Builders of production machines need a heavy-duty linear solenoid to swing a flap, pressure roller or gate. It pulls a rod in when current is applied, holds it there for as long as the current stays on, and lets it run back out when the current goes. It works all day in fine plant dust, in free air at 35 °C.

The machine guides the load, so the rod sees only axial force. The load returns by itself; the solenoid must bring back its own bare rod, in any mounting attitude. At rest, with the rod out, the machine may pull outward on it. The cabinet supplies and switches the current and takes the switch-off surge.

The solenoid bolts by its front face to an existing bracket. About 600 are needed a year.

| Item | Target or limit |
|---|---|
| Stroke | 30 mm, pulling |
| Net pull at the rod, warm, anywhere in the stroke | at least 100 N |
| Load lifted | 4 kg |
| Mean speed | 190 mm/s (0.16 s a stroke) |
| Supply | 96 V DC, rated 100 W cold |
| Duty | 100 % |
| Outward pull on the rod at rest | 300 N |
| Protection | IP54 with the machine's socket fitted |
| Mass | at most 8 kg |
| Body width | at most 115 mm |
| Height with the electrical inlet, without socket | at most 140 mm |
| Room before the bracket face | 75 mm |
| Room behind the bracket face, rod travel included | 200 mm |
| Bracket | four M8 screws on a 70 mm circle |
| Rod end | M12 × 1.75, for a DIN 71752 clevis with lock nut |
| Electrical inlet | EN 175301-803 form A, two poles and earth |

**Design reasoning**

**What the brief asks of the magnet**

Lifting 4 kg takes 39 N and the plunger weighs about 10 N, so 100 N of net pull leaves 51 N to accelerate 5.1 kg. At 10 m/s² the 30 mm take 0.08 s, which leaves as much again for the current to build up. The hard case is the start of the stroke with a hot coil: widest gap, least current.

Positions below count from the housing's front face, with the rod out.

**Decisions**

1. **A conical pole, not a flat one.** With the rod out, the armature's face is 32 mm from the pole face. A flat pole with 2,670 ampere-turns on a 46 mm armature would give µ0·(NI)²·A/(2g²), about 7 N. So the core carries a collar 32 mm long into which the armature dips. Its wall grows from 0.3 mm at the tip to 5.6 mm at the root. The thin rim saturates first, which evens out the pull. With the rod out, the armature's end stands level with the tip.

2. **One coil and a spring, not two coils.** A second coil would need current to send the rod out, and would take winding length from the first. The spring has 16 coils of 1.2 mm stainless wire, about 0.316 N/mm. From 123 mm free it is held at 60 mm with the rod out (20 N) and 30 mm with it in (29 N). Against 10 N of plunger and 4 N of wiper drag, about 6 N remains in the worst attitude.

3. **A body of 100 mm diameter.** Mass decides this. At the permitted 115 mm and the same length, it would weigh about a third more, well over 8 kg. The tube's 6 mm wall has a section of 1,770 mm², against 1,660 mm² for the armature's full circle, so the return path is not the bottleneck.

4. **A winding of 3,700 turns of 0.45 mm wire.** It has 92 Ω, so 96²/92 = 100 W cold. Hot, the current falls to 0.72 A and the power to 69 W. Over its enamel the wire is at most 0.491 mm; 24 layers build 11.8 mm in a room 12.1 mm deep.

5. **Resin round the coil.** A gap of 0.6 mm remains between the taped coil and the tube. If all 69 W crossed it, air would cost about 60 K; epoxy of 0.6 W/mK costs about 3 K. The bobbin is glass-filled PPS, and wire and resin are class H.

6. **The rod carries the armature in two dry bushes.** Their centres are 115.5 mm apart. The armature runs in pole bores of 46.8 mm with 0.4 mm of air all round, so a few hundredths of bush play hardly unbalance the side pull. The yoke's thick body reaches back to 48 mm. The armature's front end travels from 11 to 41 mm, so it never passes the rear end of that body.

7. **The rod runs right through.** A tail kept inside would need about 30 mm more housing and its steel. The tail stands 1 mm out at rest and 31 mm when pulled in, and needs a second wiper. Left open, it would move within reach of hands, so a steel cap 37 mm long covers it, held on the core by two M3 screws. With the rear buffer flattened, the tail reaches 32.5 mm into the cap's 35 mm of room. Holes of 3 mm in its end and sides let air and water out. The rod is stainless 303, since a magnetic one would short the working gap.

8. **Rubber at both ends, brass at the inner one.** Each FKM buffer is 5 mm thick. The rear one stands 1.5 mm above the pole face and carries a 0.5 mm brass disc. The armature stops 2 mm from the pole face; a hard landing can close this only to the disc's thickness, so remanence is less likely to lock it.

9. **A steel front cover.** Aluminium would grow 0.09 mm more than the steel tube over 94 mm and 90 K, which more than doubles the 0.08 mm press fit when hot and risks a loose cover when cold. Steel does carry some stray flux, so a deep well keeps it 1 mm off the armature's side. The cover stands 0.5 mm proud, so the bracket screws clamp the cover alone.

**Where the forces go**

- Magnet pull: cross pin and bond take it from armature to rod. The reaction draws the core against its shoulder, and passes through tube, yoke and cover to the bracket.
- Landing inward: the rod's 16 mm collar pushes on the armature, which lands on the disc and rear buffer. The press fits and staked rims of core and cover pass the blow on to the bracket.
- 300 N outward: rod, pin and bond, armature, front buffer, cover, bracket. At the rod's pin hole, about 54 mm² remains, so the stress is 6 MPa.

**Making 600 a year**

- Housing, cover, yoke, core, armature and tail cap are turned from tube or bar, then milled where needed. On the cover, the poles and the armature, the seats and bores that must be concentric are cut in one chucking. The housing is turned from both ends, so its yoke and core seats carry a position tolerance of 0.05 mm.
- The poles, cover, armature and tail cap are free-cutting steel 11SMnPb30, bought magnetically annealed. The housing is S355 tube.
- The rod is turned, and its journals are ground for the bushes.
- Only the bobbin has a mould; its thin walls and connector socket justify it. Its bore and cheeks are drafted.
- Pads, buffers and gaskets are cut from sheet; the disc is laser cut.
- Bought: bushes 12 × 14 × 12, wipers, O-ring 90 × 2, spring pins, terminals, connectors and the form A plug.

**Leads that never move**

The coil has no loose leads. Its socket drops into a notch in the yoke, under a 12.5 mm hole in the tube. A keyed two-way connector goes in from above, and its leads loop inside the plug base. Earth has its own screw into the housing.

**Closing it up**

1. Wind the bobbin, press in the terminals and tape the coil. Bond and pin the armature on the rod.
2. Fit bushes, wipers and buffers to core and cover; add the cover's pin and O-ring.
3. Drive the key pin into the housing and press in the yoke from the front.
4. From the rear, slide in the coil and its silicone pad, then press in the core.
5. Stopper the socket and small holes, pour resin through the lead hole and cure it.
6. From the front, put in disc, spring, plunger and cover. Check free running, then roll and stake both rims.
7. Screw the cap over the rod's tail. Fit the earth tag, gaskets and spacers, push on the connectors and screw down the plug base. Stick on the labels and the hot-surface sign.

The plug base comes off for service. The staked body does not open, so worn bushes or a burnt coil mean a new solenoid. How long bushes, wipers and buffers last in the dust isn't shown; an endurance test must tell.

**Check against the brief**

| Target | Verdict |
|---|---|
| Stroke 30 mm | met between the unloaded stops; the armature's rear end goes from 88 to 118 mm |
| Pull 100 N warm | to be tested; the estimate is 100 N, which leaves no margin for a hotter coil; a field calculation over the stroke is due before release, and if it falls short, cone or winding must change |
| Load 4 kg | to be tested; needs 49 N with the plunger |
| 190 mm/s | to be tested; current build-up is the unknown, to be worked out first with the voltage that the moving armature induces |
| 96 V, 100 W | met at the nominal 92 Ω |
| 100 % duty at 35 °C | to be tested; estimate 133 °C mean in the coil |
| Return of the bare rod | to be tested; the calculation leaves only about 6 N for bush friction, remanence and scatter in spring and wipers; a stronger spring would help, but the magnet must then make up its force |
| 300 N outward | strength met, 6 MPa in the rod against a yield of about 190 MPa, and the cross pin bears about 17.5 kN; the front buffer sees 0.6 MPa, and its lasting set when hot is to be tested; too much calls for a wider buffer |
| IP54 | to be tested; the rear end relies on its press fit, and needs an O-ring like the cover's if that leaks |
| Mass 8 kg | met; 5.85 kg of metal parts, 1.26 kg of copper and 0.19 kg of small parts make 7.3 kg |
| Width 115 mm | met, 100.3 mm over the label |
| Height 140 mm | met, 126.5 mm |
| 75 mm in front | met, 63.5 mm |
| 200 mm behind | met, 182.5 mm over the tail's cap; the tail itself reaches 178 mm with the rear buffer flattened |
| Bracket, rod end, inlet | met in their sizes: four M8 on 70 mm, M12 × 1.75, form A; whether plug and socket bear the hot housing is to be tested, and both must be rated for its 112 °C |
| 600 a year | about 12 a week, which suits the chosen processes; the machine hours are still to be worked out |

One hazard remains: the housing, and with it the tail's cap, may reach about 112 °C, which burns on touch. A hot-surface sign, ISO 7010 W017, stands on top of the housing behind the plug. That alone doesn't close it: the machine's builder must still agree to keep hands off the housing with a guard that leaves it in free air, and the manual must say so.

design.py (build123d, millimetres) builds the pieces and their assembly, and ends with product, the parts list, where each made piece names the folder of its shop programs. Its other words: bodies: what moves as one, the first standing still; joins: how the copies of a body hold; joints: a tree, each at 0 in the pose drawn; stops: copies that meet at the end of a range; springs: their two ends; cables: drawn only; order: each copy with the way it comes from, and how far; show: about six seconds of the product at work; stands: false if it is held, hung or bolted down; mounted: what a wall, door or bench holds; set: formed after fitting; in_place: wound, tied or threaded where it sits; yearly: how many are made in a year; spec: the ratings, loads, sizes and flows of such a product; drives: what moves each axis; tools: tool points with their payload; tolerances: datums, sizes and fits that matter, by piece.

FILE: design.py
"""DC linear solenoid, size 100: pulling, 30 mm stroke, 96 V, 100 % duty, with a spring return.

Round pieces lie along their own x axis from x = 0. Sizes that end in _X count from the housing's front face.
"""
import math

from build123d import *


STROKE = 30
EDGE = 0.5  # edge break and small lead-in
LEAD_IN = 1  # lead-in of the large seats
PRESS = 0.08  # interference of cover, yoke and core in the housing

# Housing
BODY_D = 100
BODY_L = 145
BORE_D = 88
YOKE_SEAT_D = 91
END_SEAT_D = 94
MOUTH_L = 1.5  # shallow lead-in for the O-ring and the press lands
FLAT_H = 47.5  # the plug's flat, from the axis
FLAT_L = 32
ONE_WALL = 10  # depth of the holes in the flat
STAKES = 6
STAKE_W = 7
STAKE_DEPTH = 1.5
STAKE_LUG = 1.7  # how far the staked metal stands in
BEAD = 0.3
REBATE_D = 90  # step on cover and core that the lugs hold
REBATE_L = 4

# Two spring pins clock the yoke to the housing and the cover to the yoke; each engages before its press land grips
KEY_D = 3
KEY_L = 6
KEY_X = 30
KEYWAY_W = 3.5
KEYWAY_FLOOR = 41  # from the axis
FLARE_W = 7.5  # the keyway's mouth catches a yoke that is 3 degrees off
FLARE_L = 2.5
COVER_PIN_L = 22
COVER_PIN_SUNK = 8
COVER_PIN_R = 34
COVER_PIN_ROOM = 16  # depth of its hole in the yoke

# Front cover and the rod's bearings
COVER_L = 20
COVER_PROUD = 0.5  # the mounting screws pull on the cover alone, not on the stakes
COVER_LAND_X = 11.5  # end of the press land
COVER_PILOT_D = 93.8
SEAL_BORE = 90  # O-ring 90 x 2
SEAL_CORD = 2
SEAL_X = 15.5
GROOVE_D = 90.9  # ISO 3601-2, static: 22 % squeeze
GROOVE_W = 2.7
NUT_ROOM_D = 23  # takes an ISO 4032 M12 lock nut that is run to the thread's end
NUT_ROOM_X = 3
WELL_D = 48  # the armature's front end rests in a well round the bearing boss
WELL_X = 6
BOSS_D = 22
MOUNT_HOLES = 4
MOUNT_PCD = 70
MOUNT_ANGLE = 45
MOUNT_THREAD = 8  # ISO metric M8 for the machine's screws
MOUNT_DRILL = 6.8
MOUNT_THREAD_L = 13
MOUNT_DRILL_L = 16.5
BUSH_D = 14  # ISO 3547 wrapped bush 12 x 14 x 12
BUSH_L = 12
WIPER_D = 18
WIPER_L = 3
WIPER_GRIP = 0.06  # a light dust lip: 2 N of drag each
WIPER_DEPTH = 6.5  # keeps the lip clear of the thread when the rod is in
ROD_HOLE_D = 12.5

# A buffer of 90 Shore A ends the stroke each way
BUFFER_D = 36
BUFFER_BORE = 23
BUFFER_T = 5
BUFFER_SEAT_D = 39  # in the core, with room to bulge
BUFFER_SINK = 3.5  # leaves 1.5 to brake the load in

# Rod and armature
ROD_D = 12  # its end is ISO metric M12, for a DIN 71752 clevis
ROD_PITCH = 1.75
JOURNAL_D = ROD_D - 0.03  # within the f7 that the bushes ask for
ROD_BARE = 29  # from the thread to the front face, rod out
THREAD_L = 35
ROD_L = 210
ROD_CHAMFER = 1.2
COLLAR_D = 16  # bears the load's momentum when the armature lands
COLLAR_L = 3
COLLAR_R = 0.4
ARMATURE_D = 46
ARMATURE_L = 77
BOSS_ROOM_D = 24  # for the cover's boss and the rod's collar
BOSS_ROOM_L = 14.5
POCKET_D = 18
POCKET_L = 30
PIN_D = 5
PIN_L = 40
PIN_AT = 22

# Poles
POLE_BORE = ARMATURE_D + 0.8  # 0.4 of air all round the armature keeps its side pull on the bushes low
HUB_D = 58
FLANGE_T = 12  # of the core
YOKE_L = 58
YOKE_LAND_L = 7  # its press land
YOKE_PILOT_D = BORE_D - 0.4
YOKE_BODY_L = 28  # the armature stays in it over the whole stroke, so the hub doesn't choke the flux
NOTCH_W = 14  # takes the bobbin's socket and clocks the coil
NOTCH_L = 7.5
NOTCH_R = 3
NOTCH_FLOOR = 31.7  # from the axis
CORE_L = 57
CONE_L = 32  # control cone, which evens out the force over the stroke
CONE_TIP_D = POLE_BORE + 0.6
DISC_D = POLE_BORE - 0.5  # brass rest gap against remanence; it rides on the rear buffer and seats the spring
DISC_BORE = 13
DISC_T = 0.5

# Tail cap: a fixed guard. With the rear buffer flattened, the rod's tail stays 2.5 short of its end wall
CAP_L = 37
CAP_D = 20
CAP_BORE = 16
CAP_WALL = 2  # of its end and its flange
CAP_FLANGE_D = 40
CAP_VENT_D = 3  # lets air and water out, but no finger in
CAP_SCREW_AT = 16  # from the axis
CAP_SCREW_L = 8
CAP_SCREW_ROOM = 8  # depth of the tapped holes in the core

# Coil: 3700 turns in 24 layers. Over its enamel the wire is 0.491 at most, so it builds 76.1 x 11.8 without nesting
PAD_D = 68
PAD_BORE = 59
PAD_T = 5
PAD_SQUEEZE = 1
BOBBIN_L = BODY_L - COVER_L - YOKE_BODY_L - FLANGE_T - PAD_T + PAD_SQUEEZE
BOBBIN_D = 87.5
BOBBIN_BORE = 58.4  # in the middle
BOBBIN_MOUTH = 59.2  # at the ends, for draft
CHEEK_ROOT = 2.2
CHEEK_RIM = 1.6
CHEEK_R = 0.8
WINDING_BORE = 62
WINDING_D = 86.2
WRAP_T = 0.3
WIRE_SLOT_W = 1.6  # each end of the wire has its own slot in the front cheek
WIRE_END_D = 0.8  # with its sleeve
CHEEK_ROOTS = ((CHEEK_ROOT, WINDING_BORE), (BOBBIN_L - CHEEK_ROOT, WINDING_BORE))

# A socket on the front cheek shrouds the terminals and opens under the lead hole; its heights count from the axis
SOCKET_W = 13.5
SOCKET_L = 6
SOCKET_LOW = 32
SOCKET_FLOOR = 37.5
SOCKET_TOP = 43
SOCKET_PLAY = 0.3
COIL_PLUG_W = 10
COIL_PLUG_T = 4.4
COIL_PLUG_H = 13
COIL_PLUG_KEY = 1.2  # one cut corner
TERMINAL_AT = -(COIL_PLUG_T + SOCKET_PLAY) / 2
TERMINAL_PITCH = 5
TERMINAL_W = 3.2
TERMINAL_T = 1.6
TERMINAL_L = 4.2
TAB_W = 2.8  # DIN 46244 tab 2.8 x 0.5
TAB_T = 0.5
TAB_L = 5.5
CONTACT_W = 3.8  # its push-on receptacle
CONTACT_T = 2

# Plug: EN 175301-803 (DIN 43650) form A, two poles and earth
PLUG_X = 41
PLUG_W = 30
PLUG_H = 13
PLUG_R = 4
PLUG_ROOF = 4
PLUG_ROOM_D = 24
SCREW_GRID = 22
SCREW_D = 3
SCREW_HOLE_D = 3.4
SCREW_SINK = 3
PLUG_SCREW_L = 16
NUT_D = 5  # central M3 nut for the socket's screw
NUT_L = 6
BLADE_AT = 9
BLADE_W = 5
BLADE_T = 0.8
BLADE_H = 10.5
EARTH_BLADE_W = 7.2  # too wide for a pole's slot, so the socket goes on one way only
EARTH_BLADE_H = 13.5
BLADE_LIP = 2
BLADE_HOLE_D = 1.2
BLADE_HOLE_H = 6
TAIL_W = 3
TAIL_L = 9
GASKET_W = 31
GASKET_T = 1.5
GASKETS = 2
GASKET_BORE = 23
SPACER_D = 5  # four spacers take the screws' force
SPACER_L = 2.5  # the gaskets' thickness when squeezed
LEAD_HOLE_D = 12.5
LEAD_D = 1.4
EARTH_X = PLUG_X - 6
EARTH_SCREW_L = 4
TAG_REACH = 4.2
TAG_H = 6.5
CRIMP_L = 4  # of the earth receptacle

FOIL_T = 0.2
FILM_T = 0.1
FILM_BORDER = 1.5  # a clear film covers the rating label
LABEL_X, LABEL_ANGLE, LABEL_L, LABEL_W, LABEL_R = 67, 94, 38, 30, 2
STICKER_X, STICKER_ANGLE, STICKER_L, STICKER_W, STICKER_R = 136, 4, 14, 22, 1.5
SIGN_X, SIGN_W, SIGN_R = 100, 25, 2

# Places along the axis, rod out
AXIS_Z = BODY_D / 2
FRONT_BUSH_X = COVER_L - BUSH_L
ARMATURE_X = WELL_X + BUFFER_T
ROD_X = -ROD_BARE - THREAD_L
COLLAR_AT = ARMATURE_X + BOSS_ROOM_L - COLLAR_L - ROD_X
ROD_PIN_AT = ARMATURE_X + PIN_AT - ROD_X
SHOULDER_X = COVER_L + YOKE_LAND_L
BOBBIN_X = COVER_L + YOKE_BODY_L
LEAD_X = BOBBIN_X + TERMINAL_AT
CORE_X = BODY_L - CORE_L
REAR_BUSH_X = CORE_X + CONE_L + BUFFER_SINK
DISC_X = ARMATURE_X + ARMATURE_L + STROKE
SPRING_X = ARMATURE_X + ARMATURE_L - POCKET_L
TAG_X = EARTH_X - TAG_REACH + TAB_T / 2
SOCKET_Z = AXIS_Z + SOCKET_FLOOR
FLAT_Z = AXIS_Z + FLAT_H
PLUG_Z = FLAT_Z + SPACER_L
PLUG_TOP_Z = PLUG_Z + PLUG_H
SOLDER_Z = PLUG_TOP_Z - TAIL_L + 1.5

# Return spring: 20 N with the rod out, 29 N with it in, against 10 N of plunger and 4 N of wipers
SPRING_D = 16.5
SPRING_WIRE = 1.2
SPRING_COILS = 16
SPRING_FREE = 123
SPRING_L = DISC_X - SPRING_X


def half_section(*corners):
    """Half the section of a round piece, from corners given as (x, diameter)."""
    return Face(Wire.make_polygon([(x, d / 2, 0) for x, d in corners]))


def rims(piece, *places):
    """The circular edges of a round piece at places given as (x, diameter)."""
    return [edge for edge in piece.edges().filter_by(GeomType.CIRCLE)
            if any(math.dist((edge.arc_center.X, 2 * edge.radius), place) < 0.001 for place in places)]


def make_housing_blank():
    """The tube before its rims are staked."""
    core_seat_x, mouth_d = BODY_L - FLANGE_T, END_SEAT_D + 2 * EDGE
    cover_seat_x = COVER_L + EDGE  # the cover bears on the yoke, not on this step
    with BuildPart() as tube:
        revolve(half_section((MOUTH_L, END_SEAT_D), (0, mouth_d), (0, BODY_D), (BODY_L, BODY_D), (BODY_L, mouth_d),
                             (BODY_L - MOUTH_L, END_SEAT_D), (core_seat_x, END_SEAT_D), (core_seat_x, BORE_D), (SHOULDER_X, BORE_D),
                             (SHOULDER_X, YOKE_SEAT_D), (cover_seat_x, YOKE_SEAT_D), (cover_seat_x, END_SEAT_D)), Axis.X)
        chamfer(rims(tube, (0, BODY_D), (BODY_L, BODY_D), (cover_seat_x, YOKE_SEAT_D)), EDGE)
        fillet(rims(tube, (cover_seat_x, END_SEAT_D), (SHOULDER_X, YOKE_SEAT_D), (core_seat_x, END_SEAT_D)), 0.4)
        with BuildSketch(Plane.XY.offset(FLAT_H)):
            with Locations((PLUG_X, 0)):
                Rectangle(FLAT_L, BODY_D)
        extrude(amount=BODY_D / 2, mode=Mode.SUBTRACT)
        with Locations((PLUG_X, 0, FLAT_H)):
            with GridLocations(SCREW_GRID, SCREW_GRID, 2, 2):
                Hole(SCREW_D / 2, depth=ONE_WALL)
        with Locations((EARTH_X, 0, FLAT_H)):
            Hole(SCREW_D / 2, depth=ONE_WALL)
        with Locations((LEAD_X, 0, FLAT_H)):
            Hole(LEAD_HOLE_D / 2, depth=ONE_WALL)
        with Locations((KEY_X, 0, FLAT_H)):
            Hole(KEY_D / 2, depth=ONE_WALL)
    return tube.part


def make_housing():
    """The magnet's return path. Each rim is rolled in and staked six times, over the cover and over the core."""
    blank = make_housing_blank()
    with BuildPart() as housing:
        add(blank)
        for end_x, inward in ((0, 1), (BODY_L, -1)):
            floor_x, step_x = end_x + inward * STAKE_DEPTH, end_x + inward * REBATE_L
            rolled_d, bead_d = END_SEAT_D + 2 * EDGE, END_SEAT_D - 2 * BEAD
            revolve(half_section((end_x, bead_d), (end_x, rolled_d), (floor_x, rolled_d), (floor_x, bead_d)), Axis.X, mode=Mode.SUBTRACT)
            revolve(half_section((floor_x, bead_d), (floor_x, rolled_d), (step_x, rolled_d), (step_x, bead_d)), Axis.X)
            with BuildSketch(Plane.YZ.offset(end_x)):
                with PolarLocations(END_SEAT_D / 2, STAKES):
                    Rectangle(BODY_D - REBATE_D, STAKE_W)
            extrude(amount=inward * STAKE_DEPTH, mode=Mode.SUBTRACT)
            with BuildSketch(Plane.YZ.offset(floor_x)):
                with PolarLocations(END_SEAT_D / 2, STAKES):
                    Rectangle(2 * STAKE_LUG, STAKE_W)
            extrude(amount=inward * (REBATE_L - STAKE_DEPTH))
    return housing.part


def make_front_cover():
    """Mounting face and front bearing. Steel like the housing, so that its press fit holds hot and cold."""
    face_x, land_d = -COVER_PROUD, END_SEAT_D + PRESS
    with BuildPart() as cover:
        revolve(half_section((face_x, NUT_ROOM_D), (face_x, REBATE_D), (REBATE_L, REBATE_D), (REBATE_L, land_d),
                             (COVER_LAND_X, land_d), (COVER_LAND_X + EDGE, COVER_PILOT_D), (COVER_L, COVER_PILOT_D),
                             (COVER_L, BUSH_D), (FRONT_BUSH_X, BUSH_D), (FRONT_BUSH_X, ROD_HOLE_D), (WIPER_DEPTH, ROD_HOLE_D),
                             (WIPER_DEPTH, WIPER_D), (NUT_ROOM_X, WIPER_D), (NUT_ROOM_X, NUT_ROOM_D)), Axis.X)
        chamfer(rims(cover, (COVER_L, COVER_PILOT_D)), LEAD_IN)
        chamfer(rims(cover, (face_x, NUT_ROOM_D), (face_x, REBATE_D), (NUT_ROOM_X, WIPER_D), (COVER_L, BUSH_D)), EDGE)
        for x, outside, inside, width in ((SEAL_X - GROOVE_W / 2, BODY_D, GROOVE_D, GROOVE_W), (WELL_X, WELL_D, BOSS_D, COVER_L)):
            with BuildSketch(Plane.YZ.offset(x)):
                Circle(outside / 2)
                Circle(inside / 2, mode=Mode.SUBTRACT)
            extrude(amount=width, mode=Mode.SUBTRACT)
        for d, depth in ((MOUNT_DRILL, MOUNT_DRILL_L), (MOUNT_THREAD, MOUNT_THREAD_L)):
            with BuildSketch(Plane.YZ.offset(face_x)):
                with PolarLocations(MOUNT_PCD / 2, MOUNT_HOLES, MOUNT_ANGLE):
                    Circle(d / 2)
            extrude(amount=depth, mode=Mode.SUBTRACT)
        with BuildSketch(Plane.YZ.offset(COVER_L)):
            with Locations((COVER_PIN_R, 0)):
                Circle(KEY_D / 2)
        extrude(amount=-COVER_PIN_SUNK, mode=Mode.SUBTRACT)
    return cover.part


def make_yoke():
    """Front pole: leads the flux from the housing into the armature's side. Its long pilot finds the key pin first."""
    land_d, notch_at = YOKE_SEAT_D + PRESS, YOKE_BODY_L - NOTCH_L
    with BuildPart() as yoke:
        revolve(half_section((0, POLE_BORE), (0, land_d), (YOKE_LAND_L, land_d), (YOKE_LAND_L, YOKE_PILOT_D),
                             (YOKE_BODY_L, YOKE_PILOT_D), (YOKE_BODY_L, HUB_D), (YOKE_L, HUB_D), (YOKE_L, POLE_BORE)), Axis.X)
        chamfer(rims(yoke, (0, POLE_BORE), (YOKE_L, HUB_D), (YOKE_BODY_L, YOKE_PILOT_D)), LEAD_IN)
        chamfer(rims(yoke, (0, land_d), (YOKE_LAND_L, land_d), (YOKE_L, POLE_BORE)), EDGE)
        with BuildSketch(Plane.XY.offset(NOTCH_FLOOR)):
            with Locations((YOKE_BODY_L, 0)):
                RectangleRounded(2 * NOTCH_L, NOTCH_W, NOTCH_R)
                Trapezoid(NOTCH_W + 2 * LEAD_IN, LEAD_IN, 45, rotation=90, align=(Align.CENTER, Align.MIN))
        extrude(amount=BODY_D / 2, mode=Mode.SUBTRACT)
        with BuildSketch(Plane.XY.offset(KEYWAY_FLOOR)):
            with Locations((notch_at, 0)):
                SlotOverall(2 * (notch_at - YOKE_LAND_L - EDGE), KEYWAY_W)
                Polygon((0, -FLARE_W / 2), (0, FLARE_W / 2), (-FLARE_L, KEYWAY_W / 2), (-FLARE_L, -KEYWAY_W / 2), align=None)
        extrude(amount=BODY_D / 2, mode=Mode.SUBTRACT)
        with BuildSketch(Plane.YZ):
            with Locations((COVER_PIN_R, 0)):
                Circle(KEYWAY_W / 2)
        extrude(amount=COVER_PIN_ROOM, mode=Mode.SUBTRACT)
        chamfer(rims(yoke, (0, KEYWAY_W)), EDGE)
    return yoke.part


def make_core():
    """Rear pole with the control cone. It closes the housing and carries the rear buffer and bearing."""
    flange_d, flange_at, rebate_at = END_SEAT_D + PRESS, CORE_L - FLANGE_T, CORE_L - REBATE_L
    buffer_floor = CONE_L + BUFFER_SINK
    bush_floor, wiper_floor = buffer_floor + BUSH_L, CORE_L - WIPER_DEPTH
    with BuildPart() as core:
        revolve(half_section((0, POLE_BORE), (0, CONE_TIP_D), (CONE_L, HUB_D),
                             (flange_at, HUB_D), (flange_at, flange_d), (rebate_at, flange_d), (rebate_at, REBATE_D),
                             (CORE_L, REBATE_D), (CORE_L, WIPER_D), (wiper_floor, WIPER_D), (wiper_floor, ROD_HOLE_D),
                             (bush_floor, ROD_HOLE_D), (bush_floor, BUSH_D), (buffer_floor, BUSH_D),
                             (buffer_floor, BUFFER_SEAT_D), (CONE_L, BUFFER_SEAT_D), (CONE_L, POLE_BORE)), Axis.X)
        chamfer(rims(core, (flange_at, flange_d)), LEAD_IN)
        chamfer(rims(core, (CORE_L, REBATE_D), (CORE_L, WIPER_D), (buffer_floor, BUSH_D)), EDGE)
        with BuildSketch(Plane.YZ.offset(CORE_L)):  # for the tail cap's screws
            with GridLocations(2 * CAP_SCREW_AT, 0, 2, 1):
                Circle(SCREW_D / 2)
        extrude(amount=-CAP_SCREW_ROOM, mode=Mode.SUBTRACT)
    return core.part


def make_armature():
    spring_floor = ARMATURE_L - POCKET_L
    with BuildPart() as armature:
        revolve(half_section((0, BOSS_ROOM_D), (0, ARMATURE_D), (ARMATURE_L, ARMATURE_D), (ARMATURE_L, POCKET_D),
                             (spring_floor, POCKET_D), (spring_floor, ROD_D), (BOSS_ROOM_L, ROD_D), (BOSS_ROOM_L, BOSS_ROOM_D)), Axis.X)
        chamfer(rims(armature, (BOSS_ROOM_L, ROD_D), (0, BOSS_ROOM_D), (0, ARMATURE_D), (ARMATURE_L, ARMATURE_D),
                     (ARMATURE_L, POCKET_D)), EDGE)
        with Locations((PIN_AT, 0, 0)):
            Hole(PIN_D / 2)
    return armature.part


def make_rod():
    """Non-magnetic, so that it doesn't short the working gap."""
    with BuildPart() as rod:
        with BuildSketch(Plane.YZ):  # the M12 thread at x = 0 is cut, but drawn plain
            Circle(JOURNAL_D / 2)
        extrude(amount=ROD_L)
        with BuildSketch(Plane.YZ.offset(COLLAR_AT)):
            Circle(COLLAR_D / 2)
        extrude(amount=COLLAR_L)
        fillet(rims(rod, (COLLAR_AT, JOURNAL_D), (COLLAR_AT + COLLAR_L, JOURNAL_D)), COLLAR_R)
        chamfer(rims(rod, (0, JOURNAL_D), (ROD_L, JOURNAL_D)), ROD_CHAMFER)
        with Locations((ROD_PIN_AT, 0, 0)):
            Hole(PIN_D / 2)
    return rod.part


def make_tail_cap():
    """Keeps hands off the rod's tail over its whole travel. It breathes and drains at its end and beside its flange."""
    with BuildPart() as cap:
        revolve(half_section((0, CAP_BORE), (0, CAP_FLANGE_D), (CAP_WALL, CAP_FLANGE_D), (CAP_WALL, CAP_D), (CAP_L, CAP_D),
                             (CAP_L, CAP_VENT_D), (CAP_L - CAP_WALL, CAP_VENT_D), (CAP_L - CAP_WALL, CAP_BORE)), Axis.X)
        chamfer(rims(cap, (CAP_WALL, CAP_FLANGE_D), (CAP_L, CAP_D)), EDGE)
        with BuildSketch(Plane.YZ):
            with GridLocations(2 * CAP_SCREW_AT, 0, 2, 1):
                Circle(SCREW_HOLE_D / 2)
        extrude(amount=CAP_WALL, mode=Mode.SUBTRACT)
        with Locations((CAP_WALL + CAP_VENT_D, 0, 0)):
            Hole(CAP_VENT_D / 2)
    return cap.part


def keyed_outline(play=0):
    """The coil plug seen from above, with its cut corner."""
    with BuildSketch() as outline:
        Rectangle(COIL_PLUG_T + play, COIL_PLUG_W + play)
        chamfer(outline.vertices().group_by(Axis.X)[0].sort_by(Axis.Y)[0], COIL_PLUG_KEY)
    return outline.sketch


def make_bobbin():
    plug_room = keyed_outline(SOCKET_PLAY)
    pocket_floor = Plane.XY.offset(SOCKET_FLOOR - TERMINAL_L)
    with BuildPart() as bobbin:
        revolve(half_section((0, BOBBIN_MOUTH), (0, BOBBIN_D), (CHEEK_RIM, BOBBIN_D), (CHEEK_ROOT, WINDING_BORE),
                             (BOBBIN_L - CHEEK_ROOT, WINDING_BORE), (BOBBIN_L - CHEEK_RIM, BOBBIN_D),
                             (BOBBIN_L, BOBBIN_D), (BOBBIN_L, BOBBIN_MOUTH), (BOBBIN_L / 2, BOBBIN_BORE)), Axis.X)
        fillet(rims(bobbin, *CHEEK_ROOTS), CHEEK_R)
        with BuildSketch(Plane.YZ):
            with Locations((0, SOCKET_LOW)):
                Rectangle(SOCKET_W, SOCKET_TOP - SOCKET_LOW, align=(Align.CENTER, Align.MIN))
        extrude(amount=-SOCKET_L, taper=1.5)
        with BuildSketch(Plane.XY.offset(SOCKET_FLOOR)):
            with Locations((TERMINAL_AT, 0)):
                add(plug_room)
        extrude(amount=COIL_PLUG_H, taper=-1, mode=Mode.SUBTRACT)
        with BuildSketch(pocket_floor):
            with Locations((TERMINAL_AT, 0)), GridLocations(0, TERMINAL_PITCH, 1, 2):
                Rectangle(TERMINAL_T, TERMINAL_W)
        extrude(amount=TERMINAL_L, mode=Mode.SUBTRACT)
        with BuildSketch(pocket_floor):
            with GridLocations(0, TERMINAL_PITCH, 1, 2):
                Rectangle(-2 * TERMINAL_AT, WIRE_SLOT_W)
        extrude(amount=COIL_PLUG_H, taper=-1, mode=Mode.SUBTRACT)
        with BuildSketch(Plane.YZ):  # a flat for the gate's scar
            with Locations((-WINDING_D / 2, 0)):
                Rectangle(BOBBIN_D, BOBBIN_D, align=(Align.MAX, Align.CENTER))
        extrude(amount=BOBBIN_L, mode=Mode.SUBTRACT)
    return bobbin.part


def coil_section(bore, outside):
    """What fills the bobbin from cheek to cheek between two diameters."""
    slope = (CHEEK_ROOT - CHEEK_RIM) / (BOBBIN_D - WINDING_BORE)
    low, high = (CHEEK_ROOT - slope * (d - WINDING_BORE) for d in (bore, outside))
    return half_section((low, bore), (high, outside), (BOBBIN_L - high, outside), (BOBBIN_L - low, bore))


def make_winding():
    with BuildPart() as winding:
        revolve(coil_section(WINDING_BORE, WINDING_D), Axis.X)
        fillet(rims(winding, *CHEEK_ROOTS), CHEEK_R)
    return winding.part


def make_coil_wrap():
    with BuildPart() as wrap:
        revolve(coil_section(WINDING_D, WINDING_D + 2 * WRAP_T), Axis.X)
    return wrap.part


def make_coil_potting():
    """Leads the coil's heat into the housing. The pad and the front cheek keep it out of the armature's room."""
    flange_at = BOBBIN_L + PAD_T - PAD_SQUEEZE
    with BuildPart() as potting:  # what runs on into the yoke's notch and keyway is left out
        revolve(coil_section(WINDING_D + 2 * WRAP_T, BOBBIN_D), Axis.X)
        revolve(half_section((0, BOBBIN_D), (0, BORE_D), (flange_at, BORE_D), (flange_at, PAD_D),
                             (BOBBIN_L, PAD_D), (BOBBIN_L, BOBBIN_D)), Axis.X)
    return potting.part


def flat_ring(outside, bore, thickness):
    with BuildPart() as ring:
        with BuildSketch():
            Circle(outside / 2)
            Circle(bore / 2, mode=Mode.SUBTRACT)
        extrude(amount=thickness)
    return ring.part


def make_coil_pad():
    return flat_ring(PAD_D, PAD_BORE, PAD_T)  # drawn free, so its squeeze reaches into the core


def make_buffer():
    return flat_ring(BUFFER_D, BUFFER_BORE, BUFFER_T)


def make_rest_gap_disc():
    return flat_ring(DISC_D, DISC_BORE, DISC_T)


def make_return_spring():
    return flat_ring(SPRING_D, SPRING_D - 2 * SPRING_WIRE, SPRING_L)


def make_plug_gasket():
    with BuildPart() as gasket:
        with BuildSketch():
            RectangleRounded(GASKET_W, GASKET_W, PLUG_R)
            Circle(GASKET_BORE / 2, mode=Mode.SUBTRACT)
            with GridLocations(SCREW_GRID, SCREW_GRID, 2, 2):
                Circle(SPACER_D / 2, mode=Mode.SUBTRACT)
        extrude(amount=GASKET_T)  # drawn free, so its squeeze reaches into the housing or the plug
    return gasket.part


# Bought parts


def make_bush():
    tight_d = BUSH_D + 0.04
    with BuildPart() as bush:
        revolve(half_section((0, ROD_D), (0, tight_d), (BUSH_L, tight_d), (BUSH_L, ROD_D)), Axis.X)
        chamfer(rims(bush, (0, tight_d), (BUSH_L, tight_d)), 0.3)
    return bush.part


def make_wiper():
    """Its back is at x = 0; the lip points outward and grips the rod."""
    tight_d, lip_d = WIPER_D + 0.2, JOURNAL_D - WIPER_GRIP  # its steel stiffening ring is left out
    with BuildPart() as wiper:
        revolve(half_section((0, 13), (0, tight_d), (WIPER_L, tight_d), (WIPER_L, 16), (1, 16), (1, 13.5),
                             (WIPER_L, 12.6), (WIPER_L, lip_d), (WIPER_L - EDGE, lip_d)), Axis.X)
    return wiper.part


def make_spring_pin(d, length):
    """ISO 8752 slotted pin, as its hole closes it."""
    with BuildPart() as pin:
        Cylinder(d / 2, length)
        chamfer(pin.edges().filter_by(GeomType.CIRCLE), d / 10)
        Hole(0.3 * d)
        Box(d, d / 10, length, align=(Align.MIN, Align.CENTER, Align.CENTER), mode=Mode.SUBTRACT)
    return pin.part


def make_cover_seal():
    with BuildPart() as seal:  # drawn free
        Torus((SEAL_BORE + SEAL_CORD) / 2, SEAL_CORD / 2)
    return seal.part


def make_coil_terminal():
    """Pressed into its pocket over the wire, its slit cuts through the enamel. The tab stands on z = 0."""
    with BuildPart() as terminal:
        with BuildSketch():
            Rectangle(TERMINAL_T + 0.04, TERMINAL_W + 0.04)  # its barbs are drawn as a plain oversize
        extrude(amount=-TERMINAL_L)
        chamfer(terminal.edges().group_by(Axis.Z)[0], 0.3)
        with Locations((0, 0, -TERMINAL_L)):
            Box(2 * TERMINAL_T, 0.3, TERMINAL_L, mode=Mode.SUBTRACT)
        Box(TAB_T, TAB_W, TAB_L, align=(Align.CENTER, Align.CENTER, Align.MIN))
        chamfer(terminal.edges().filter_by(Axis.X).group_by(Axis.Z)[-1], EDGE)
    return terminal.part


def receptacle(length):
    """A push-on receptacle with its mouth on z = 0."""
    with BuildPart() as contact:
        with BuildSketch():
            RectangleRounded(CONTACT_T, CONTACT_W, EDGE)
        extrude(amount=length)
        with BuildSketch():
            Rectangle(TAB_T - 0.04, TAB_W)  # its rolled springs are drawn as a tight slot
        extrude(amount=TAB_L, mode=Mode.SUBTRACT)
    return contact.part


def make_coil_contact():
    return receptacle(COIL_PLUG_H - 1)


def make_coil_plug():
    outline = keyed_outline()
    with BuildPart() as plug:
        extrude(outline, amount=COIL_PLUG_H)
        chamfer(plug.edges().group_by(Axis.Z)[0], 0.3)
        with GridLocations(0, TERMINAL_PITCH, 1, 2):
            Hole(CONTACT_T / 2 - 0.1)
        with BuildSketch():
            with GridLocations(0, TERMINAL_PITCH, 1, 2):
                RectangleRounded(CONTACT_T, CONTACT_W, EDGE)
        extrude(amount=COIL_PLUG_H - 1, mode=Mode.SUBTRACT)
    return plug.part


def make_earth_contact():
    """A flag receptacle: its lead is crimped in at the side."""
    sleeve = receptacle(TAB_L)
    with BuildPart() as contact:
        add(sleeve)
        with BuildSketch(Plane.XZ.offset(TAB_W / 2)):
            with Locations((0, TAB_L - CONTACT_T)):
                Circle(CONTACT_T / 2 - 0.1)
        extrude(amount=CRIMP_L - TAB_W / 2)
    return contact.part


def make_plug_spacer():
    return flat_ring(SPACER_D, SCREW_D + 0.2, SPACER_L)


def make_plug_base():
    with BuildPart() as base:
        with BuildSketch():
            RectangleRounded(PLUG_W, PLUG_W, PLUG_R)
        extrude(amount=PLUG_H)
        fillet(base.edges().group_by(Axis.Z)[-1], 0.3)
        with BuildSketch():
            Circle(PLUG_ROOM_D / 2)
        extrude(amount=PLUG_H - PLUG_ROOF, mode=Mode.SUBTRACT)
        with BuildSketch():
            Circle(NUT_D / 2)
            with PolarLocations(BLADE_AT, 3, -90, 270):
                Rectangle(BLADE_T, TAIL_W)
        extrude(amount=PLUG_H, mode=Mode.SUBTRACT)
        with Locations((0, 0, PLUG_H)):
            with GridLocations(SCREW_GRID, SCREW_GRID, 2, 2):
                CounterBoreHole(SCREW_HOLE_D / 2, SCREW_D, SCREW_SINK)
    return base.part


def flat_blade(width, height):
    """A blade that stands on z = 0, with its solder tail below."""
    with BuildPart() as blade:
        with BuildSketch(Plane.YZ) as outline:
            Rectangle(width, height, align=(Align.CENTER, Align.MIN))
            chamfer(outline.vertices().group_by(Axis.Y)[-1], EDGE)
            Rectangle(TAIL_W, TAIL_L, align=(Align.CENTER, Align.MAX))
            with Locations((0, BLADE_HOLE_H)):
                Circle(BLADE_HOLE_D / 2, mode=Mode.SUBTRACT)
        extrude(amount=BLADE_T / 2, both=True)
    return blade.part


def make_earth_blade():
    return flat_blade(EARTH_BLADE_W, EARTH_BLADE_H)


def make_plug_blade():
    """Blades 1 and 2 have their edges folded toward the plug's middle, which is -x."""
    web = flat_blade(BLADE_W, BLADE_H)
    with BuildPart() as blade:
        add(web)
        with BuildSketch():
            with Locations(((BLADE_T - BLADE_LIP) / 2, 0)):
                with GridLocations(0, BLADE_W - BLADE_T, 1, 2):
                    Rectangle(BLADE_LIP, BLADE_T)
        extrude(amount=BLADE_H - EDGE)
        with BuildSketch(Plane.XY.offset(-TAIL_L)):
            with Locations((BLADE_T / 2, 0)):
                RectangleRounded(BLADE_W, BLADE_W, BLADE_T, align=(Align.MAX, Align.CENTER))
        extrude(amount=TAIL_L + BLADE_H, mode=Mode.INTERSECT)
    return blade.part


def make_plug_nut():
    with BuildPart() as nut:
        Cylinder(NUT_D / 2, NUT_L, align=(Align.CENTER, Align.CENTER, Align.MAX))
        Hole(SCREW_D / 2, depth=NUT_L - 1)
    return nut.part


def make_screw(length):
    """ISO 7045 M3 pan head screw."""
    with BuildPart() as screw:
        with BuildSketch():
            Circle(2.8)
        extrude(amount=2.4)
        fillet(screw.edges().sort_by(Axis.Z)[-1], 1.3)
        Cylinder(SCREW_D / 2, length, align=(Align.CENTER, Align.CENTER, Align.MAX))
        chamfer(screw.edges().sort_by(Axis.Z)[0], 0.35)
        with BuildSketch(Plane.XY.offset(2.4)):
            Rectangle(3, 0.7)
            Rectangle(0.7, 3)
        extrude(amount=-1.4, mode=Mode.SUBTRACT)
    return screw.part


def make_earth_tag():
    with BuildPart() as tag:
        with BuildSketch():
            Circle(3.25)
            Rectangle(TAG_REACH, TAB_W, align=(Align.MAX, Align.CENTER))
            Circle(1.6, mode=Mode.SUBTRACT)
        extrude(amount=TAB_T)
        with Locations((-TAG_REACH, 0, 0)):
            Box(TAB_T, TAB_W, TAG_H, align=(Align.MIN, Align.CENTER, Align.MIN))
    return tag.part


def foil(length, width, corner, thickness=FOIL_T):
    """A self-adhesive foil as it lies on top of the housing."""
    outside = BODY_D + 2 * thickness
    with BuildPart() as label:
        revolve(half_section((-length, BODY_D), (-length, outside), (length, outside), (length, BODY_D)), Axis.X)
        with BuildSketch():
            RectangleRounded(length, width, corner)
        extrude(amount=BODY_D, mode=Mode.INTERSECT)
    return label.part


def make_rating_label():
    return foil(LABEL_L, LABEL_W, LABEL_R)


def make_label_film():
    """Its border sticks to the housing."""
    label = make_rating_label()
    whole = foil(LABEL_L + 2 * FILM_BORDER, LABEL_W + 2 * FILM_BORDER, LABEL_R, FOIL_T + FILM_T)
    with BuildPart() as film:
        add(whole)
        add(label, mode=Mode.SUBTRACT)
    return film.part


def make_inspection_sticker():
    return foil(STICKER_L, STICKER_W, STICKER_R)


def make_hot_surface_sign():
    return foil(SIGN_W, SIGN_W, SIGN_R)


def wire_end(side, radius):
    """One end of the winding, from the layer at that radius down its slot in the cheek to its terminal."""
    y, low = side * TERMINAL_PITCH / 2, SOCKET_Z - TERMINAL_L + WIRE_END_D
    return {"d": WIRE_END_D, "finish": "copper", "through": [
        ["stator", [BOBBIN_X + CHEEK_ROOT, y, AXIS_Z + radius], [-TERMINAL_L, 0, low - AXIS_Z - radius]],
        ["stator", [LEAD_X + TERMINAL_T / 2, y, low], [-1, 0, 0]]]}


def coil_lead(side, colour):
    """From the coil plug to a blade. Its loop lets the plug base be held 20 above its place while the leads are plugged."""
    bend = 3 * LEAD_D
    loop_x = PLUG_X - TAIL_W
    return {"d": LEAD_D, "finish": f"{colour} plastic", "through": [
        ["stator", [LEAD_X, side * TERMINAL_PITCH / 2, SOCKET_Z + COIL_PLUG_H - 1], [0, 0, 1]],
        ["stator", [LEAD_X, side * TERMINAL_PITCH / 2, SOLDER_Z - bend], [0, 0, 1]],
        ["stator", [LEAD_X - bend, side * LEAD_D, SOLDER_Z], [-1, -0.25 * side, 0]],
        ["stator", [loop_x, side * (BLADE_AT - 2 * bend + 0.2), SOLDER_Z], [-1, 0, 0]],
        ["stator", [loop_x - bend, side * (BLADE_AT - bend), SOLDER_Z], [0, side, 0]],
        ["stator", [loop_x, side * BLADE_AT, SOLDER_Z], [1, 0, 0]],
        ["stator", [PLUG_X - TAIL_W / 2, side * BLADE_AT, SOLDER_Z], [1, 0, 0]]]}


def earth_lead():
    """From the earth receptacle to the earth blade, half round the plug's room."""
    low, r = FLAT_Z + TAG_H - CONTACT_T, PLUG_ROOM_D / 2 - LEAD_D
    turns = [math.radians(angle) for angle in (50, 85, 120)]
    return {"d": LEAD_D, "finish": "green plastic", "through": [  # green and yellow
        ["stator", [TAG_X, -CRIMP_L, low], [0.3, -1, 0]],
        *[["stator", [PLUG_X - r * math.cos(a), -r * math.sin(a), low], [math.sin(a), -math.cos(a), 0]] for a in turns],
        ["stator", [PLUG_X + BLADE_AT, -TAIL_W / 2, SOLDER_Z], [0, 1, 0]]]}

if __name__ == "__main__":
    bush, wiper, plug_blade, plug_screw = make_bush(), make_wiper(), make_plug_blade(), make_screw(PLUG_SCREW_L)
    key_pin, terminal, spacer = make_spring_pin(KEY_D, KEY_L), make_coil_terminal(), make_plug_spacer()
    buffer, contact, gasket, cap_screw = make_buffer(), make_coil_contact(), make_plug_gasket(), make_screw(CAP_SCREW_L)
    corners = GridLocations(SCREW_GRID, SCREW_GRID, 2, 2).locations
    poles = GridLocations(0, TERMINAL_PITCH, 1, 2).locations
    assembly = Compound(children=[
        Location((0, 0, AXIS_Z)) * make_housing(),  # Housing-1
        Location((0, 0, AXIS_Z)) * make_front_cover(),  # Front cover-1
        Location((SEAL_X, 0, AXIS_Z), (0, 90, 0)) * make_cover_seal(),  # Cover seal-1
        Location((COVER_L, 0, AXIS_Z)) * make_yoke(),  # Yoke-1
        Location((CORE_X, 0, AXIS_Z)) * make_core(),  # Core-1
        Location((BOBBIN_X, 0, AXIS_Z)) * make_bobbin(),  # Bobbin-1
        Location((BOBBIN_X, 0, AXIS_Z)) * make_winding(),  # Winding-1
        Location((BOBBIN_X, 0, AXIS_Z)) * make_coil_wrap(),  # Coil wrap-1
        Location((BOBBIN_X, 0, AXIS_Z)) * make_coil_potting(),  # Coil potting-1
        *[Location((LEAD_X, 0, SOCKET_Z)) * pole * terminal for pole in poles],  # Coil terminal
        Location((BOBBIN_X + BOBBIN_L, 0, AXIS_Z), (0, 90, 0)) * make_coil_pad(),  # Coil pad-1
        Location((ROD_X, 0, AXIS_Z)) * make_rod(),  # Rod-1
        Location((ARMATURE_X, 0, AXIS_Z)) * make_armature(),  # Armature-1
        Location((ARMATURE_X + PIN_AT, 0, AXIS_Z)) * make_spring_pin(PIN_D, PIN_L),  # Cross pin-1
        Location((KEY_X, 0, FLAT_Z - KEY_L / 2)) * key_pin,  # Key pin-1
        Location((COVER_L - COVER_PIN_SUNK + COVER_PIN_L / 2, COVER_PIN_R, AXIS_Z), (0, 90, 0)) * make_spring_pin(KEY_D, COVER_PIN_L),  # Cover pin-1
        Location((SPRING_X, 0, AXIS_Z), (0, 90, 0)) * make_return_spring(),  # Return spring-1
        Location((DISC_X, 0, AXIS_Z), (0, 90, 0)) * make_rest_gap_disc(),  # Rest gap disc-1
        Location((WELL_X, 0, AXIS_Z), (0, 90, 0)) * buffer,  # Buffer-1
        Location((DISC_X + DISC_T, 0, AXIS_Z), (0, 90, 0)) * buffer,  # Buffer-2
        Location((FRONT_BUSH_X, 0, AXIS_Z)) * bush,  # Bush-1
        Location((REAR_BUSH_X, 0, AXIS_Z)) * bush,  # Bush-2
        Location((WIPER_DEPTH, 0, AXIS_Z), (0, 0, 180)) * wiper,  # Wiper-1
        Location((BODY_L - WIPER_DEPTH, 0, AXIS_Z)) * wiper,  # Wiper-2
        Location((LEAD_X, 0, SOCKET_Z)) * make_coil_plug(),  # Coil plug-1
        *[Location((LEAD_X, 0, SOCKET_Z)) * pole * contact for pole in poles],  # Coil contact
        Location((TAG_X, 0, FLAT_Z + TAG_H - TAB_L)) * make_earth_contact(),  # Earth contact-1
        Location((EARTH_X, 0, FLAT_Z)) * make_earth_tag(),  # Earth tag-1
        Location((EARTH_X, 0, FLAT_Z + TAB_T)) * make_screw(EARTH_SCREW_L),  # Earth screw-1
        *[Location((PLUG_X, 0, FLAT_Z + SPACER_L / 2 + (n - GASKETS / 2) * GASKET_T)) * gasket for n in range(GASKETS)],  # Plug gasket
        Location((PLUG_X, 0, PLUG_Z)) * make_plug_base(),  # Plug base-1
        Location((PLUG_X, -BLADE_AT, PLUG_TOP_Z), (0, 0, -90)) * plug_blade,  # Plug blade-1
        Location((PLUG_X, BLADE_AT, PLUG_TOP_Z), (0, 0, 90)) * plug_blade,  # Plug blade-2
        Location((PLUG_X + BLADE_AT, 0, PLUG_TOP_Z)) * make_earth_blade(),  # Earth blade-1
        Location((PLUG_X, 0, PLUG_TOP_Z)) * make_plug_nut(),  # Plug nut-1
        *[Location((PLUG_X, 0, FLAT_Z)) * corner * spacer for corner in corners],  # Plug spacer
        *[Location((PLUG_X, 0, PLUG_TOP_Z - SCREW_SINK)) * corner * plug_screw for corner in corners],  # Plug screw
        Location((LABEL_X, 0, AXIS_Z), (LABEL_ANGLE, 0, 0)) * make_rating_label(),  # Rating label-1
        Location((LABEL_X, 0, AXIS_Z), (LABEL_ANGLE, 0, 0)) * make_label_film(),  # Label film-1
        Location((STICKER_X, 0, AXIS_Z), (STICKER_ANGLE, 0, 0)) * make_inspection_sticker(),  # Inspection sticker-1
        Location((SIGN_X, 0, AXIS_Z)) * make_hot_surface_sign(),  # Hot surface sign-1
        Location((BODY_L, 0, AXIS_Z)) * make_tail_cap(),  # Tail cap-1
        *[Location((BODY_L + CAP_WALL, side * CAP_SCREW_AT, AXIS_Z), (0, 90, 0)) * cap_screw for side in (-1, 1)],  # Cap screw
    ])

POLE_STEEL = "free-cutting steel 11SMnPb30"  # the bar is bought magnetically annealed
COIL_PLUG = "keyed 2-way connector with 2.8 x 0.5 crimp receptacles, 5 mm pitch, 250 V 6 A, 180 C"
PLUG = "appliance plug EN 175301-803 form A, 2 poles + earth, 250 V 10 A"
PLUG_SCREWS = [f"Plug screw-{n}" for n in range(1, 5)]
FRONT, REAR, ABOVE = [-1, 0, 0], [1, 0, 0], [0, 0, 1]

product = {
    "name": "DC linear solenoid actuator, size 100, 30 mm stroke, 96 V",
    "yearly": 600,
    "pieces": {
        "Housing": {"folder": "housing", "material": "structural steel S355", "finish": "#2e2f31 paint", "set": True},
        "Front cover": {"folder": "front_cover", "material": POLE_STEEL, "finish": "black zinc steel"},
        "Yoke": {"folder": "yoke", "material": POLE_STEEL, "finish": "zinc steel"},
        "Core": {"folder": "core", "material": POLE_STEEL, "finish": "black zinc steel"},
        "Armature": {"folder": "armature", "material": POLE_STEEL, "finish": "zinc steel"},
        "Tail cap": {"folder": "tail_cap", "material": POLE_STEEL, "finish": "black zinc steel"},
        "Rod": {"folder": "rod", "material": "stainless steel 303", "finish": "stainless steel",
                "threads": [{"male": True, "d": ROD_D, "pitch": ROD_PITCH, "from": [0, 0, 0], "to": [THREAD_L, 0, 0]}]},
        "Bobbin": {"folder": "bobbin", "material": "PPS-GF40", "finish": "black plastic"},
        "Coil pad": {"folder": "coil_pad", "material": "silicone", "finish": "#b5482e rubber"},
        "Buffer": {"folder": "buffer", "material": "rubber FKM", "finish": "black rubber"},
        "Rest gap disc": {"folder": "rest_gap_disc", "material": "brass C260", "finish": "brass"},
        "Return spring": {"folder": "return_spring", "material": "stainless steel 304", "finish": "stainless steel"},
        "Plug gasket": {"folder": "plug_gasket", "material": "silicone", "finish": "#f0e2c4 rubber"},
        # Only the wire is bought; the maker winds and impregnates it on the bobbin. It is drawn as one ring
        "Winding": {"bought": "enamelled copper wire 0.45 grade 1, class H, wound as solenoid coil 96 V 100 W (3700 turns, 92 ohm)",
                    "material": "copper", "finish": "copper", "grams": 1260},
        "Coil wrap": {"bought": "glass cloth insulating tape, class H", "material": "fabric", "finish": "#e6dcb4 fabric", "grams": 9},
        "Coil potting": {"bought": "filled epoxy potting resin, class H 180 C, 0.6 W/mK", "material": "epoxy", "finish": "#5a3a22 plastic", "grams": 37},
        "Coil terminal": {"bought": "insulation-displacement terminal for enamelled wire, with tab 2.8 x 0.5", "material": "brass", "finish": "silver", "grams": 0.2},
        "Coil plug": {"bought": COIL_PLUG, "material": "PPS-GF40", "finish": "#d8cfb4 plastic", "grams": 0.6},
        "Coil contact": {"bought": COIL_PLUG, "material": "phosphor bronze", "finish": "silver", "grams": 0.3},
        "Earth contact": {"bought": "flag crimp terminal, push-on receptacle 2.8 x 0.5", "material": "phosphor bronze", "finish": "tin", "grams": 0.3},
        "Cover seal": {"bought": f"ORING {SEAL_BORE}x{SEAL_CORD}", "material": "rubber FKM"},
        "Plug spacer": {"bought": "brass spacer 3.2 x 5 x 2.5", "material": "brass", "finish": "nickel", "grams": 0.25},
        "Bush": {"bought": "plain bearing bush ISO 3547 12 x 14 x 12, bronze with PTFE lining", "material": "bronze", "finish": "bronze", "grams": 4},
        "Wiper": {"bought": "rod wiper lip seal 12 x 18 x 3", "material": "rubber FKM", "finish": "black rubber", "grams": 1},
        "Cross pin": {"bought": "slotted spring pin ISO 8752 5 x 40", "material": "spring steel", "finish": "blackened steel", "grams": 4},
        "Key pin": {"bought": "slotted spring pin ISO 8752 3 x 6", "material": "spring steel", "finish": "blackened steel", "grams": 0.2},
        "Cover pin": {"bought": "slotted spring pin ISO 8752 3 x 22", "material": "spring steel", "finish": "blackened steel", "grams": 0.7},
        "Plug base": {"bought": PLUG, "material": "PA6-GF30", "finish": "#2a2a2c plastic", "grams": 9},
        "Plug blade": {"bought": PLUG, "material": "brass", "finish": "tin", "grams": 0.7},
        "Earth blade": {"bought": PLUG, "material": "brass", "finish": "tin", "grams": 0.7},
        "Plug nut": {"bought": PLUG, "material": "brass", "finish": "brass", "grams": 0.7,
                     "threads": [{"male": False, "d": SCREW_D, "pitch": 0.5, "from": [0, 0, 0], "to": [0, 0, 1 - NUT_L]}]},
        "Plug screw": {"bought": f"ISO7045 M{SCREW_D}x{PLUG_SCREW_L}"},
        "Earth screw": {"bought": f"ISO7045 M{SCREW_D}x{EARTH_SCREW_L}"},
        "Cap screw": {"bought": f"ISO7045 M{SCREW_D}x{CAP_SCREW_L}"},
        "Earth tag": {"bought": "toothed ring terminal M3 with upright tab 2.8 x 0.5", "material": "brass", "finish": "tin", "grams": 0.2},
        "Rating label": {"bought": "self-adhesive polyester label 38 x 30", "material": "PET", "finish": "#dcdcde plastic", "grams": 0.3},
        "Label film": {"bought": "clear self-adhesive polyester film 41 x 33", "material": "PET", "finish": "clear", "grams": 0.2},
        "Inspection sticker": {"bought": "self-adhesive polyester label 14 x 22", "material": "PET", "finish": "#e8405c plastic", "grams": 0.1},
        "Hot surface sign": {"bought": "self-adhesive polyester warning sign ISO 7010 W017, 25 x 25", "material": "PET", "finish": "#f2c200 plastic", "grams": 0.2},
    },
    "bodies": {"stator": ["Housing-1"], "plunger": ["Rod-1", "Armature-1", "Cross pin-1"]},
    "joins": [
        ["Front cover-1", "Housing-1", "press"], ["Yoke-1", "Housing-1", "press"], ["Core-1", "Housing-1", "press"],
        ["Housing-1", "Core-1", "stake"], ["Housing-1", "Front cover-1", "stake"],
        ["Bush-1", "Front cover-1", "press"], ["Bush-2", "Core-1", "press"],
        ["Wiper-1", "Front cover-1", "press"], ["Wiper-2", "Core-1", "press"],
        ["Cross pin-1", "Armature-1", "press"], ["Cross pin-1", "Rod-1", "press"],
        ["Armature-1", "Rod-1", "glue"],  # retaining compound for 175 C; the collar bears the landing, bond and pin the pull
        ["Coil terminal-1", "Bobbin-1", "press"], ["Coil terminal-2", "Bobbin-1", "press"],
        ["Key pin-1", "Housing-1", "press"], ["Cover pin-1", "Front cover-1", "press"],
        ["Coil contact-1", "Coil terminal-1", "press"], ["Coil contact-2", "Coil terminal-2", "press"],
        ["Earth contact-1", "Earth tag-1", "press"],
        ["Winding-1", "Bobbin-1", "linked"],  # wound on, and bonded by the impregnating varnish
        ["Coil wrap-1", "Winding-1", "glue"], ["Coil potting-1", "Coil wrap-1", "glue"], ["Coil potting-1", "Housing-1", "glue"],
        ["Buffer-1", "Front cover-1", "glue"], ["Buffer-2", "Core-1", "glue"],
        *[[screw, "Housing-1", "glue"] for screw in PLUG_SCREWS],  # removable thread lock, which seals the tapped holes too
        ["Cap screw-1", "Core-1", "glue"], ["Cap screw-2", "Core-1", "glue"],  # the same thread lock
        ["Rating label-1", "Housing-1", "glue"], ["Label film-1", "Housing-1", "glue"], ["Inspection sticker-1", "Housing-1", "glue"],
        ["Hot surface sign-1", "Housing-1", "glue"],
    ],
    # The rod can also turn in its bushes until the machine's clevis holds it; only the slide is listed
    "joints": [{"name": "stroke", "type": "slide", "on": "stator", "moves": "plunger",
                "at": [FRONT_BUSH_X + BUSH_L / 2, 0, AXIS_Z], "axis": REAR, "range": [0, STROKE]}],
    "stops": [{"joint": "stroke", "at": 0, "between": ["Armature-1", "Buffer-1"]},
              {"joint": "stroke", "at": STROKE, "between": ["Armature-1", "Rest gap disc-1"]}],
    "springs": [{"copy": "Return spring-1", "from": ["plunger", [SPRING_X, 0, AXIS_Z]], "to": ["stator", [DISC_X, 0, AXIS_Z]]}],
    "drives": [{"joint": "stroke", "by": ["Winding-1", "Armature-1"], "rated": 100, "peak": 160, "speed": 190, "brake": False}],
    "tools": [{"on": "Rod-1", "at": [ROD_X, 0, AXIS_Z], "payload_kg": 4}],
    # Rail: 96 V DC from the machine's cabinet, 1.04 A cold and 0.72 A warm; switch, 1.6 A fuse, varistor and stop button are there.
    # Coil: blade 1, red lead, coil plug, terminal 1, winding, terminal 2, coil plug, blue lead, blade 2 (0.5 mm2, PTFE).
    # Earth: earth blade, lead, receptacle, toothed tag, and a screw of its own into bare steel of the housing.
    # No brake, encoder, sensor or fan.
    "cables": [
        coil_lead(-1, "red"), wire_end(-1, WINDING_BORE / 2 + 3), wire_end(1, WINDING_D / 2 - 0.5), coil_lead(1, "blue"),
        earth_lead(),
    ],
    "order": [
        {"group": "coil", "steps": [
            {"put": ["Bobbin-1"]},
            {"put": ["Winding-1"], "in_place": "wound"},
            {"put": ["Coil terminal-1", "Coil terminal-2"], "from": ABOVE, "travel": 15},
            {"put": ["Coil wrap-1"], "in_place": "wound"}]},
        {"group": "plunger", "steps": [
            {"put": ["Rod-1"]},
            {"put": ["Armature-1"], "from": REAR, "travel": BODY_L},
            {"put": ["Cross pin-1"], "from": ABOVE, "travel": 55}]},
        {"group": "rear end", "steps": [
            {"put": ["Core-1"]},
            {"put": ["Bush-2"], "from": FRONT, "travel": 55},
            {"put": ["Buffer-2"], "from": FRONT, "travel": 45},
            {"put": ["Wiper-2"], "from": REAR, "travel": 15}]},
        {"group": "front end", "steps": [
            {"put": ["Front cover-1"]},
            {"put": ["Bush-1"], "from": REAR, "travel": 20},
            {"put": ["Wiper-1"], "from": FRONT, "travel": 15},
            {"put": ["Cover pin-1"], "from": REAR, "travel": 15},
            {"put": ["Buffer-1"], "from": REAR, "travel": 35},
            {"put": ["Cover seal-1"], "from": REAR, "travel": 25}]},
        {"put": ["Housing-1"]},
        {"put": ["Key pin-1"], "from": ABOVE, "travel": 15},  # a flat punch drives it until the punch lands on the flat
        {"put": ["Yoke-1"], "from": FRONT, "travel": 80},  # keyed over the last 8, pressed over the last 5.5
        {"put": ["@coil"], "from": REAR, "travel": 125},  # it has no leads; its socket drops into the yoke's notch, seen through the lead hole
        {"put": ["Coil pad-1"], "from": REAR, "travel": 25},
        {"put": ["@rear end"], "from": REAR, "travel": 65},
        # Poured in at the lead hole up to the top of the bore, with the socket and the small holes stoppered, and cured warm
        {"put": ["Coil potting-1"], "in_place": "poured"},
        {"put": ["Rest gap disc-1"], "from": FRONT, "travel": 135},
        {"put": ["Return spring-1"], "from": FRONT, "travel": 135},
        {"put": ["@plunger"], "from": FRONT, "travel": 155},
        {"put": ["@front end"], "from": FRONT, "travel": 105},  # pinned over the last 14, pressed over the last 10; then both rims are staked
        {"put": ["Tail cap-1"], "from": REAR, "travel": 45},
        {"put": ["Cap screw-1", "Cap screw-2"], "from": REAR, "travel": 45},
        {"put": ["Earth tag-1"], "from": ABOVE, "travel": 15},
        {"put": ["Earth screw-1"], "from": ABOVE, "travel": 15},
        *[{"put": [f"Plug gasket-{n + 1}"], "from": ABOVE, "travel": 15} for n in range(GASKETS)],
        {"put": [f"Plug spacer-{n}" for n in range(1, 5)], "from": ABOVE, "travel": 15},
        # The plug base comes ready wired. One gripper holds it above the flat while the other pushes home its two connectors
        {"put": ["Coil plug-1", "Coil contact-1", "Coil contact-2"], "from": ABOVE, "travel": 20},
        {"put": ["Earth contact-1"], "from": ABOVE, "travel": 10},
        {"put": ["Plug base-1", "Plug blade-1", "Plug blade-2", "Earth blade-1", "Plug nut-1"], "from": ABOVE, "travel": 20},
        {"put": PLUG_SCREWS, "from": ABOVE, "travel": 35},
        {"put": ["Rating label-1"], "from": [0, -1, 0], "travel": 15},
        {"put": ["Label film-1"], "from": [0, -1, 0], "travel": 15},
        {"put": ["Inspection sticker-1"], "from": ABOVE, "travel": 15},
        {"put": ["Hot surface sign-1"], "from": ABOVE, "travel": 15},
    ],
    "show": [{"move": {"stroke": STROKE}, "seconds": 0.8}, {"move": {"stroke": STROKE}, "seconds": 0.8},
             {"move": {"stroke": 0}, "seconds": 1}, {"move": {"stroke": 0}, "seconds": 0.4}] * 2,
    # These seats keep the air gap even and the poles tight; the fine class keeps the cover proud of the rim
    "tolerances": {
        "Housing": {"general": "ISO 2768-fH",
                    "features": [{"at": [COVER_L / 2, 0, -END_SEAT_D / 2], "size": "H7"},
                                 {"at": [COVER_L + YOKE_LAND_L / 2, 0, -YOKE_SEAT_D / 2], "size": "H7", "position": 0.05},
                                 {"at": [BODY_L - FLANGE_T / 2, 0, -END_SEAT_D / 2], "size": "H7", "position": 0.05}]},
        "Front cover": {"general": "ISO 2768-fH", "datums": [[COVER_L, 0, COVER_PIN_R], [COVER_L / 2, 0, (END_SEAT_D + PRESS) / 2]],
                        "features": [{"at": [COVER_L / 2, 0, (END_SEAT_D + PRESS) / 2], "size": "h6"},
                                     {"at": [FRONT_BUSH_X + BUSH_L / 2, 0, BUSH_D / 2], "size": "H7", "position": 0.05}]},
        "Yoke": {"general": "ISO 2768-fH",
                 "features": [{"at": [YOKE_LAND_L / 2, 0, -(YOKE_SEAT_D + PRESS) / 2], "size": "h6"},
                              {"at": [YOKE_BODY_L, 0, POLE_BORE / 2], "size": "H8"}]},
        "Core": {"general": "ISO 2768-fH",
                 "features": [{"at": [CORE_L - FLANGE_T / 2, 0, (END_SEAT_D + PRESS) / 2], "size": "h6"},
                              {"at": [CONE_L / 2, 0, POLE_BORE / 2], "size": "H8"},
                              {"at": [CONE_L + BUFFER_SINK + BUSH_L / 2, 0, BUSH_D / 2], "size": "H7", "position": 0.05}]},
        "Armature": {"general": "ISO 2768-fH", "features": [{"at": [ARMATURE_L / 2, 0, ARMATURE_D / 2], "size": "h8"}]},
        "Rod": {"datums": [[ROD_L - BUSH_L, 0, JOURNAL_D / 2], [0, 0, 0]],
                "features": [{"at": [ROD_L - BUSH_L, 0, JOURNAL_D / 2], "size": [-0.004, 0.014], "ra": 0.4}]},
    },
    "stands": False,
    "mounted": ["Front cover-1"],  # by four M8 screws of the machine
    "spec": {
        "grams": 7300,
        "size": [BODY_L + CAP_L - ROD_X, BODY_D, PLUG_TOP_Z + EARTH_BLADE_H],
        "volts": 96, "watts": 100,  # cold; 69 W warm
        "ip": 54,  # with the machine's socket and its gasket screwed on
        "mates": [["Rod-1", f"M{ROD_D}"], ["Front cover-1", f"PCD {MOUNT_PCD}"]],
        "work": [{"drive": "stroke", "by": "motor", "out": "stroke", "travel": STROKE, "newtons": 60, "rated": 100}],
        "loads": [{"on": "Rod-1", "newtons": 300, "way": FRONT, "at": [ROD_X, 0, AXIS_Z]}],
    },
}
